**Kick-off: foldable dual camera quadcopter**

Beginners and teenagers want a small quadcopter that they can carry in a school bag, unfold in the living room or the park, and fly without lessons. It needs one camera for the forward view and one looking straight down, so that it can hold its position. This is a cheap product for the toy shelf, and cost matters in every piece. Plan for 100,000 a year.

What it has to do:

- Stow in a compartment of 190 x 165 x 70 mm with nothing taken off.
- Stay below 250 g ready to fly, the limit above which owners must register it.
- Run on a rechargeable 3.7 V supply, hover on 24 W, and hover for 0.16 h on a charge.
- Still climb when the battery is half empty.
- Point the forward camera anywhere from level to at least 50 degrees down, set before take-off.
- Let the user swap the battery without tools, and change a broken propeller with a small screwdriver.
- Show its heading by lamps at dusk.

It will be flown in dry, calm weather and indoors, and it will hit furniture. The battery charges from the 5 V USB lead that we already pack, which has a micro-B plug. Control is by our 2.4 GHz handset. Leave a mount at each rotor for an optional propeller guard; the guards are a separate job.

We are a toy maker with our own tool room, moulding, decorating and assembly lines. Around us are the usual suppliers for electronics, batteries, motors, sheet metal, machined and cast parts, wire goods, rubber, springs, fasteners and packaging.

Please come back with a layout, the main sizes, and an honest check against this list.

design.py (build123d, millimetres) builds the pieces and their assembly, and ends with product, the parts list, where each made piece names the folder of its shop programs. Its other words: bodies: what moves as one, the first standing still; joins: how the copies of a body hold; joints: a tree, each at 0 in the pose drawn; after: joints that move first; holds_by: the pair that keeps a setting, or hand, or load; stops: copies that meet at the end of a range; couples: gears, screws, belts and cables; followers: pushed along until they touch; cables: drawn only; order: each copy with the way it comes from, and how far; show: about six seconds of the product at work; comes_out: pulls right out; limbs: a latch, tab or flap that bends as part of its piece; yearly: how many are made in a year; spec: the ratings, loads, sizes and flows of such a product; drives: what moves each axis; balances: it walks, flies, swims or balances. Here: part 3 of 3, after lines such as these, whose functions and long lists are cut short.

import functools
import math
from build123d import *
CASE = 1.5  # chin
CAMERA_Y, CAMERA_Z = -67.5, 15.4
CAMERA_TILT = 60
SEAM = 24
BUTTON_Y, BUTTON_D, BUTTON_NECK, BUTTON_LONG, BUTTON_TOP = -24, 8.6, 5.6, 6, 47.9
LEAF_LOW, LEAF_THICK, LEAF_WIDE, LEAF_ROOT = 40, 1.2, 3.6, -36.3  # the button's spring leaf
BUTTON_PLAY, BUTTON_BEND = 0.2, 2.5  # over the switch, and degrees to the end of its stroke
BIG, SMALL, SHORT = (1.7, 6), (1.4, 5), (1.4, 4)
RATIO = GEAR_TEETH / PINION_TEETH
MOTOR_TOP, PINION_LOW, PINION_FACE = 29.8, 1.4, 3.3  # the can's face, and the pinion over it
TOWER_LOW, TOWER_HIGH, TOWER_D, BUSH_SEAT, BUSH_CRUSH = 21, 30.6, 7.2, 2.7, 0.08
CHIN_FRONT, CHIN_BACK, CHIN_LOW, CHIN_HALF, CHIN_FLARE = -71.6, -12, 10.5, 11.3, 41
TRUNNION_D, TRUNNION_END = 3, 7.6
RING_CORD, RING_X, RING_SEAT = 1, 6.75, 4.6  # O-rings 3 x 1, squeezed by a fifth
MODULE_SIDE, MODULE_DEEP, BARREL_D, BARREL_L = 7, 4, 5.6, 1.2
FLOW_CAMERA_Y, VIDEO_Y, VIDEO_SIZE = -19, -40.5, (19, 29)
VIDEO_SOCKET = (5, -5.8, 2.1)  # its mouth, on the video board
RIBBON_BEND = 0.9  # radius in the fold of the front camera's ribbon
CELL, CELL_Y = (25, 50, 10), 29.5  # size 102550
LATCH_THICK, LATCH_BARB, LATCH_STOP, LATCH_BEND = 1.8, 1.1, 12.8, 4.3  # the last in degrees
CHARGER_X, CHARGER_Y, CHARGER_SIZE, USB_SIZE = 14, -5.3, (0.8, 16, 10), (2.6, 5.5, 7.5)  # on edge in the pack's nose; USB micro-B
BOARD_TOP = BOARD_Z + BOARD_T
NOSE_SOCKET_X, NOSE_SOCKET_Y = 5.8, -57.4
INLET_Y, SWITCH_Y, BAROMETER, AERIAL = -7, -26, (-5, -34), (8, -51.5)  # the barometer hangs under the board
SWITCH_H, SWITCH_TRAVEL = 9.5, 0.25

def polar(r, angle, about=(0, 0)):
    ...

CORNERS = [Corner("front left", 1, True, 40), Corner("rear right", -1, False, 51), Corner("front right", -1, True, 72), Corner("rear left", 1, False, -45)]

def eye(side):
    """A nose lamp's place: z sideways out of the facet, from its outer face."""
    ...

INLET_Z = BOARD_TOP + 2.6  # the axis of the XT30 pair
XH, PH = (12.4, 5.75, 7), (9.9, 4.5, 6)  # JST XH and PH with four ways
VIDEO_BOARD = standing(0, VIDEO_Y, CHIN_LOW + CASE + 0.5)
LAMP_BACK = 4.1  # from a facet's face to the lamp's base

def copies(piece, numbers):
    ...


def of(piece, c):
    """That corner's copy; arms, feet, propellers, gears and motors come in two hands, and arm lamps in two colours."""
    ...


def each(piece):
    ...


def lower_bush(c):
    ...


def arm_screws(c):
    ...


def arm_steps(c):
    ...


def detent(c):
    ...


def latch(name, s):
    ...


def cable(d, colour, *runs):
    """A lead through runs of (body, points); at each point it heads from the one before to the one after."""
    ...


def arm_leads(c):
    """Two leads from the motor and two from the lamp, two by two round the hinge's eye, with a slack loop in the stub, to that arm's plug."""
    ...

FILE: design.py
def body_leads():
    leads, top, video = [], BOARD_TOP + PH[2] + 2, CHIN_LOW + CASE + 1.9
    for k, (s, leg) in enumerate(((1, 1), (1, -1), (-1, 1), (-1, -1))):
        foot_of = lambda back: tuple((eye(s) * Pos(1.25 * leg, 0, -LAMP_BACK - back)).position)
        pin = NOSE_SOCKET_X + 3 - 2 * k
        way = [foot_of(4), foot_of(5.5), (s * 7 + leg * 0.6, -69 + k, 31), ((pin + s * 6) / 2, -63, 35 + 0.3 * k), (pin, NOSE_SOCKET_Y - 1, top + 2.5), (pin, NOSE_SOCKET_Y, top)]
        leads.append(cable(0.5, "brown" if leg > 0 else "black", ("frame", way)))
    # The video board's serial line and supply. A service loop of 55 mm lies along the chin's side, so that it is plugged in with the chin held off.
    x0, y0, z0 = (VIDEO_BOARD * Pos(*VIDEO_SOCKET)).position
    for k, colour in enumerate(("white", "yellow", "black", "red")):
        x, pin, a, b = 0.6 * (1.5 - k), 3 - NOSE_SOCKET_X - 2 * k, 0.55 * (k // 2), 0.55 * (k % 2)
        loop = [(x0 + k - 1.5, y0 + 2, z0), (x0 + 0.3 - a, -38, 15.1 + b), (x0 + 0.3 - a, -33, 15.1 + b), (x0 + 3, a - 30, 15.1 + b), (10.8 + a, -33, 15.1 + b), (10.8 + a, -42, 15.1 + b),
                (10.6 + a, -50, 15.1 + b), (6.5, -54 - a, 15.1 + b)]
        leads.append(cable(0.5, colour, ("frame", [*loop, (1.5 + x, -56, 17.6), (x - 0.6, -60, 20.6), (x - 2, -64.4, 23.5),
                                                   (x - 3.5, -65, 29), ((pin + x - 3.5) / 2, -62, 34.6), (pin, NOSE_SOCKET_Y - 0.8, top + 2.6), (pin, NOSE_SOCKET_Y, top)])))
    # The front camera's ribbon lies in a fold that pays out as the camera tilts.
    fold = [(-61.4, 15.5), *[polar(RIBBON_BEND, a, (-58.2, 15)) for a in range(90, -91, -45)],
            *[polar(RIBBON_BEND, a, (-59.6, 15 - 2 * RIBBON_BEND)) for a in range(90, 271, 45)], (-57.6, 12.7), (-56, video)]
    leads.append(cable(0.2, "orange", ("camera", [(0, CAMERA_Y - 0.8, CAMERA_Z), (0, CAMERA_Y + 4.9, CAMERA_Z)]),
                       ("frame", [*[(0, y, z) for y, z in fold], (0, VIDEO_Y - VIDEO_SIZE[1] / 2 + 0.3, video)])))
    leads.append(cable(0.2, "orange", ("frame", [(0, FLOW_CAMERA_Y - MODULE_SIDE / 2, video + 1), (0, -24.4, video + 0.8), (0, VIDEO_Y + VIDEO_SIZE[1] / 2 - 0.3, video)])))
    wifi_aerial = [(-8.4, VIDEO_Y + 9.5, video - 0.6), (-9, VIDEO_Y + 9, video + 0.6), (-10.6, VIDEO_Y + 5, video + 1.4), (-11, VIDEO_Y - 14, video + 1.4)]
    control_aerial = [(*AERIAL, BOARD_TOP), (*AERIAL, BOARD_TOP + 9), (AERIAL[0], AERIAL[1] + 4, 39), (AERIAL[0], AERIAL[1] + 19, 40)]
    leads += [cable(0.8, "black", ("frame", wifi_aerial)), cable(0.8, "white", ("frame", control_aerial))]
    tabs = CELL_Y - CELL[1] / 2
    for s, colour in ((-1, "red"), (1, "black")):  # from the cell to its socket
        way = [(s * 10.6, tabs, 21.6), (s * 10.3, 2.4, 22.4), (s * 8.6, 0.7, 24.8), (s * 6.2, 0.5, INLET_Z - 0.2), (s * 3.7, 0.6, INLET_Z)]
        leads.append(cable(1.8, colour, ("battery", way)))
    for k, (d, colour) in enumerate(((0.8, "red"), (0.8, "black"), (0.5, "white"))):  # from the cell and its thermistor to the charger
        z = 28.4 - 1.1 * k
        leads.append(cable(d, colour, ("battery", [(9, tabs, z), (9.7, 2.4, z), (11.8, 1.3, z), (CHARGER_X, 1.3, z)])))
    return leads


UP, DOWN = [0, 0, 1], [0, 0, -1]
BLACK, SATIN = "#141414 plastic", "#2a2a2a plastic"
MOTOR = "coreless motor 8.5 x 20, shaft 1, 3.7 V, 46000 rpm, {}, AWG 24, with brass pinion of 9 teeth, module 0.4"
# The gear reverses the turn: a clockwise rotor A has an anticlockwise motor.
MOTORS = {"A": MOTOR.format("CCW, white and black leads"), "B": MOTOR.format("CW, red and blue leads")}
FRONT_CAMERA, FLOW_CAMERA = "camera module 7 x 7, 110 degree lens, with ribbon", "camera module 7 x 7, 0.3 megapixel, with ribbon"
SWITCH = "tactile switch 6 x 6 x 9.5, surface mount, 2.6 N"
moulded = lambda folder, material="ABS", finish=BLACK: {"folder": folder, "material": material, "finish": finish}
bought = lambda name, material, finish, grams: {"bought": name, "material": material, "finish": finish, "grams": grams}


def parked(c, fold, heading, turns=8):
    """The rotor's value that lays its blades along a heading, with the arm folded so far."""
    return 360 * turns + (c.propeller - heading) * c.hand % 180 + fold


FRONT, REAR = [c for c in CORNERS if c.front], [c for c in CORNERS if not c.front]
BLADES_ASIDE = {f"{c.name} rotor": parked(c, 0, 0, turns=0) for c in FRONT}
SHOW = [{"move": {"power button": BUTTON_BEND}, "seconds": 0.2}, {"move": {"power button": 0}, "seconds": 0.2}, {"light": True, "seconds": 0.2},
        {"move": {"camera tilt": CAMERA_TILT, **{f"{c.name} rotor": parked(c, 0, 0 if c.front else 90) for c in CORNERS}}, "seconds": 3, "steady": True},
        {"move": {"camera tilt": 0, **{f"{c.name} fold": c.fold for c in REAR}, **{f"{c.name} rotor": parked(c, c.fold, 90) for c in REAR}}, "seconds": 1.2},
        {"move": {f"{c.name} rotor": parked(c, 0, 0) - 90 for c in FRONT}, "seconds": 0.4},
        {"move": {**{f"{c.name} fold": c.fold for c in FRONT}, **{f"{c.name} rotor": parked(c, c.fold, 0) - 90 for c in FRONT}}, "seconds": 1.2}]

product = {
    "name": "Folding dual camera quadcopter (toy drone)",
    "yearly": 100000,
    "balances": True,
    "pieces": {
        "Lower shell": moulded("lower_shell"), "Upper shell": moulded("upper_shell"), "Visor": moulded("visor"), "Chin": moulded("chin"),
        "Silver band": moulded("silver_band", finish="silver paint"), "Pod cap": moulded("pod_cap", finish="silver paint"), "Spinner": moulded("spinner", finish="chrome"),
        "Power button": moulded("power_button"), "Camera housing": moulded("camera_housing"), "Camera back": moulded("camera_back"),
        "Arm A": moulded("arm_a"), "Arm B": moulded("arm_b"), "Foot A": moulded("foot_a"), "Foot B": moulded("foot_b"),
        "Propeller A": moulded("propeller_a", "ABS", SATIN), "Propeller B": moulded("propeller_b", "ABS", SATIN),
        "Main gear A": moulded("main_gear_a", "acetal (POM)", "white plastic"), "Main gear B": moulded("main_gear_b", "acetal (POM)", "black plastic"),
        "Lamp lens": moulded("lamp_lens", "PS", "clear"),
        "Battery case": moulded("battery_case"), "Battery lid": moulded("battery_lid"),
        "Rotor shaft": {"folder": "rotor_shaft", "material": "bolt steel 23MnB4", "finish": "steel"},
        "Flight board": {"folder": "flight_board", "material": "FR4", "finish": "green plastic"},
        "Barometer foam": {"folder": "barometer_foam", "material": "foam", "finish": "dark grey foam"},
        **{f"{part} {hand}": bought(name, *what) for hand, name in MOTORS.items() for part, *what in (
            ("Motor", "steel, nickel plated", "nickel", 5.47), ("Motor shaft", "stainless steel", "steel", 0.18), ("Motor pinion", "brass", "brass", 0.23))},
        "Bush": bought("flanged sintered bush 2 x 4 x 3, flange 5 x 0.5, oiled", "sintered bronze", "bronze", 0.21),
        "Front camera": bought(FRONT_CAMERA, "plastic", "black plastic", 0.7), "Front camera lens": bought(FRONT_CAMERA, "glass", "#1c2f52 plastic", 0.02),
        "Flow camera": bought(FLOW_CAMERA, "plastic", "black plastic", 0.7), "Flow camera lens": bought(FLOW_CAMERA, "glass", "#1c2f52 plastic", 0.02),
        "Video board": bought("WiFi video module for two cameras with optical flow output, 3.7 V 1.3 W, wire aerial", "circuit board", "blue plastic", 4.5),
        "White lamp": bought("LED lamp board 3 x 4.2 with leads, white, 3 V 20 mA", "circuit board", "white plastic", 0.05),
        "Red lamp": bought("LED lamp board 3 x 4.2 with leads, red, 2 V 20 mA", "circuit board", "red plastic", 0.05),
        "Nose lamp": {"bought": "LED 3", "finish": "clear"}, "Friction ring": {"bought": f"ORING {TRUNNION_D}x{RING_CORD}"},
        "Arm socket": bought("JST XH header, 4 ways, 3 A", "PA66", "white plastic", 0.5), "Arm plug": bought("JST XH plug, 4 ways, 3 A, keyed", "PA66", "white plastic", 0.5),
        "Nose socket": bought("JST PH header, 4 ways, 2 A", "PA66", "white plastic", 0.3), "Nose plug": bought("JST PH plug, 4 ways, 2 A, keyed", "PA66", "white plastic", 0.25),
        "Video plug": bought("JST SH plug, 4 ways, 1 A, keyed", "PBT", "white plastic", 0.05),
        "Charger": bought("switch-mode charging module for one lithium cell, USB micro-B, 5 V in, 4.2 V 1 A out, with thermistor input and lamp", "circuit board", "blue plastic", 0.9),
        "Battery inlet": bought("XT30PW-M connector, 15 A", "PA66", "yellow plastic", 1.5), "Battery socket": bought("XT30U-F connector, 15 A", "PA66", "yellow plastic", 1.1),
        "Power switch": bought(SWITCH, "pa6", "black plastic", 0.25), "Power switch plunger": bought(SWITCH, "pom", "grey plastic", 0.09),
        "Cell": bought("lithium polymer pouch cell 102550, 3.7 V 1.2 Ah, 25 C, with 15 A protection board and thermistor", "foil pouch, lithium polymer", "silver foil", 30),
        "Body screw": {"bought": f"TAPPING {BIG[0]}x{BIG[1]}"}, "Arm screw": {"bought": f"TAPPING {SMALL[0]}x{SMALL[1]}"},
        "Bar screw": {"bought": f"TAPPING {SHORT[0]}x{SHORT[1]}"},
    },
    "bodies": {
        "frame": ["Lower shell-1"],
        **{f"{c.name} arm": [*[of(p, c) for p in ("Arm", "Foot", "Pod cap", "Lamp lens", "Arm lamp", "Bush", "Motor")], lower_bush(c), *arm_screws(c)] for c in CORNERS},
        **{f"{c.name} rotor": [of(p, c) for p in ("Rotor shaft", "Main gear", "Propeller", "Spinner", "Body screw")] for c in CORNERS},
        **{f"{c.name} armature": [of("Motor shaft", c), of("Motor pinion", c)] for c in CORNERS},
        "camera": ["Camera housing-1", "Camera back-1", "Front camera-1", "Front camera lens-1", "Friction ring-1", "Friction ring-2"],
        "battery": ["Battery case-1", "Battery lid-1", "Cell-1", "Battery socket-1", "Charger-1"],
        "plunger": ["Power switch plunger-1"],
    },
    "joins": [
        ["Silver band-1", "Upper shell-1", "glue"], ["Nose lamp-1", "Visor-1", "glue"], ["Nose lamp-2", "Visor-1", "glue"],
        ["Front camera-1", "Camera housing-1", "glue"], ["Camera back-1", "Camera housing-1", "glue"], ["Flow camera-1", "Chin-1", "glue"], ["Video board-1", "Chin-1", "glue"],
        ["Battery lid-1", "Battery case-1", "weld"], ["Cell-1", "Battery case-1", "glue"], ["Battery socket-1", "Battery case-1", "glue"],
        ["Charger-1", "Battery case-1", "glue"],
        *[[part, "Flight board-1", "solder"] for part in (*each("Arm socket"), "Nose socket-1", "Nose socket-2", "Battery inlet-1", "Power switch-1")],
        *[[f"Nose plug-{n}", f"Nose socket-{n}", "press"] for n in (1, 2)], ["Video plug-1", "Video board-1", "press"],
        *[[of(a, c), of(b, c), how] for c in CORNERS for a, b, how in (
            ("Arm plug", "Arm socket", "press"), ("Bush", "Arm", "press"), ("Motor", "Arm", "press"), ("Pod cap", "Arm", "snap"),
            ("Main gear", "Rotor shaft", "press"), ("Spinner", "Propeller", "press"))],
        *[[lower_bush(c), of("Arm", c), "press"] for c in CORNERS],
    ],
    "joints": [
        *[{"name": f"{c.name} fold", "type": "hinge", "on": "frame", "moves": f"{c.name} arm", "at": [*c.hinge, SEAM], "axis": [0, 0, c.hand], "range": [0, c.fold],
           "holds_by": ["Lower shell-1", of("Foot", c)], **({} if c.front else {"after": BLADES_ASIDE})} for c in CORNERS],
        *[{"name": f"{c.name} rotor", "type": "hinge", "on": f"{c.name} arm", "moves": f"{c.name} rotor", "at": [*c.rotor, TOWER_HIGH], "axis": [0, 0, -c.hand]} for c in CORNERS],
        *[{"name": f"{c.name} motor", "type": "hinge", "on": f"{c.name} arm", "moves": f"{c.name} armature", "at": [*c.motor, MOTOR_TOP], "axis": [0, 0, -c.hand]} for c in CORNERS],
        {"name": "camera tilt", "type": "hinge", "on": "frame", "moves": "camera", "at": [0, CAMERA_Y, CAMERA_Z], "axis": [1, 0, 0], "range": [0, CAMERA_TILT],
         "holds_by": ["Friction ring-1", "Chin-1"]},
        {"name": "battery", "type": "slide", "on": "frame", "moves": "battery", "at": [0, CELL_Y, SEAM], "axis": [0, 1, 0], "range": [0, 75],
         "comes_out": True, "after": {"left latch": LATCH_BEND, "right latch": LATCH_BEND}},
        {"name": "switch", "type": "slide", "on": "frame", "moves": "plunger", "at": [0, SWITCH_Y, BOARD_TOP + SWITCH_H], "axis": DOWN, "range": [0, SWITCH_TRAVEL]},
    ],
    "limbs": [
        *[detent(c) for c in CORNERS],
        latch("left latch", 1), latch("right latch", -1),
        # The switch ends the button's stroke, and the panel round the button takes a finger's further force. The controller answers only to a long press.
        {"name": "power button", "of": "Power button-1", "box": [[-BUTTON_D, LEAF_ROOT, BOARD_TOP], [BUTTON_D, BUTTON_Y + BUTTON_D, BUTTON_TOP + 1]],
         "at": [0, LEAF_ROOT, LEAF_LOW + LEAF_THICK / 2], "axis": [-1, 0, 0], "range": [0, BUTTON_BEND]},
    ],
    "followers": [*[{"joint": f"{c.name} detent", "between": [f"{c.name} detent", "Lower shell-1"], "toward": -1} for c in CORNERS],
                  {"joint": "switch", "between": ["Power switch plunger-1", "power button"], "toward": -1}],
    "stops": [*[{"joint": f"{c.name} fold", "at": at, "between": [of("Arm", c), "Upper shell-1"]} for c in CORNERS for at in (0, c.fold)],
              {"joint": "camera tilt", "at": 0, "between": ["Camera housing-1", "Lower shell-1"]},
              {"joint": "camera tilt", "at": CAMERA_TILT, "between": ["Camera housing-1", "Chin-1"]},
              {"joint": "battery", "at": 0, "between": ["Battery case-1", "Lower shell-1"]}],
    "couples": [{"follows": f"{c.name} motor", "drive": f"{c.name} rotor", "ratio": -RATIO, "between": [of("Motor pinion", c), of("Main gear", c)]} for c in CORNERS],
    # Peak and speed are those on a fresh cell, at the controller's limit of 3 A.
    "drives": [{"joint": f"{c.name} rotor", "by": [of("Motor", c), of("Motor shaft", c)], "rated": 0.008, "peak": 0.0094, "speed": 6600 * 6, "brake": False} for c in CORNERS],
    # +3V0: the flight board's regulator U5, 50 mA, for controller, radio and sensors.
    # VCAM: VBAT switched by Q7, through the resettable fuse F1, 0.4 A, to the video board.
    # The controller reads a shunt under each switch, holds each motor to the plug's 3 A, and stops all four when one is blocked.
    # Arm lamps: Q5, through the same plugs, with a resistor on the board in each of their two leads, 56 ohm for the red ones at the rear. Nose lamps: Q6, through J6, with the resistor in the plus lead.
    # Video board and its optical flow output: J7; a ribbon to each camera. Inertial sensor, barometer and radio: on the flight board. Stop: the controller cuts Q1 to Q4.
    "cables": [*[lead for c in CORNERS for lead in arm_leads(c)], *body_leads()],
    "order": [
        *[{"group": f"{c.name} arm", "steps": arm_steps(c)} for c in CORNERS],
        {"group": "flight board", "steps": [{"put": ["Flight board-1"]},
                                            {"put": [*each("Arm socket"), "Nose socket-1", "Nose socket-2", "Battery inlet-1"], "from": UP, "travel": 10},
                                            {"put": ["Power switch-1", "Power switch plunger-1"], "from": UP, "travel": 10}]},
        {"group": "visor", "steps": [{"put": ["Visor-1"]}, *[{"put": [f"Nose lamp-{n}"], "from": [-s, 0, 0], "travel": 6} for n, s in ((1, 1), (2, -1))]]},
        {"group": "back", "steps": [{"put": ["Upper shell-1"]}, {"put": ["Silver band-1"], "from": UP, "travel": 15}, {"put": ["Power button-1"], "from": DOWN, "travel": 25},
                                    {"put": ["Arm screw-13"], "from": DOWN, "travel": 25}]},
        {"group": "camera", "steps": [{"put": ["Camera housing-1"]}, {"put": ["Front camera-1", "Front camera lens-1"], "from": [0, 1, 0], "travel": 10},
                                      {"put": ["Camera back-1"], "from": [0, 1, 0], "travel": 10},
                                      *[{"put": [f"Friction ring-{n}"], "from": [s, 0, 0], "travel": 4} for n, s in ((1, 1), (2, -1))]]},
        {"group": "chin", "steps": [{"put": ["Chin-1"]}, {"put": ["Flow camera-1", "Flow camera lens-1"], "from": UP, "travel": 10},
                                    {"put": ["Video board-1"], "from": UP, "travel": 10}, {"put": ["@camera"], "from": UP, "travel": 12},
                                    {"put": ["Video plug-1"], "from": [0, 1, 0], "travel": 4}]},  # with the chin held under the closed body, on the lead's service loop
        {"group": "battery", "steps": [{"put": ["Battery case-1"]}, {"put": ["Cell-1", "Battery socket-1", "Charger-1"], "from": UP, "travel": 15}, {"put": ["Battery lid-1"], "from": UP, "travel": 10}]},
        {"put": ["Lower shell-1"]},
        {"put": ["Barometer foam-1"], "from": UP, "travel": 10},  # the video lead is laid through the belly's hole now, before the board covers it
        {"put": ["@flight board"], "from": UP, "travel": 15},
        {"put": copies("Arm screw", range(9, 13)), "from": UP, "travel": 15},
        *[{"put": [f"@{c.name} arm"], "from": UP, "travel": 30} for c in CORNERS],
        {"put": ["@visor"], "from": UP, "travel": 15},
        {"put": [*each("Arm plug"), "Nose plug-1", "Nose plug-2"], "from": UP, "travel": 12},
        {"put": ["@back"], "from": UP, "travel": 30},
        {"put": copies("Body screw", range(5, 13)), "from": DOWN, "travel": 20},
        {"put": ["@chin"], "from": DOWN, "travel": 15},
        {"put": copies("Body screw", range(13, 17)), "from": DOWN, "travel": 15},
        {"put": each("Propeller"), "from": UP, "travel": 15},
        {"put": each("Body screw"), "from": UP, "travel": 15},
        {"put": each("Spinner"), "from": UP, "travel": 10},
        {"put": ["@battery"], "from": [0, 1, 0], "travel": 75},
    ],
    "show": SHOW,
    "spec": {"grams": 241.3, "size": [None, None, 60], "volts": 3.7, "watts": 24, "run_hours": 0.16},
}
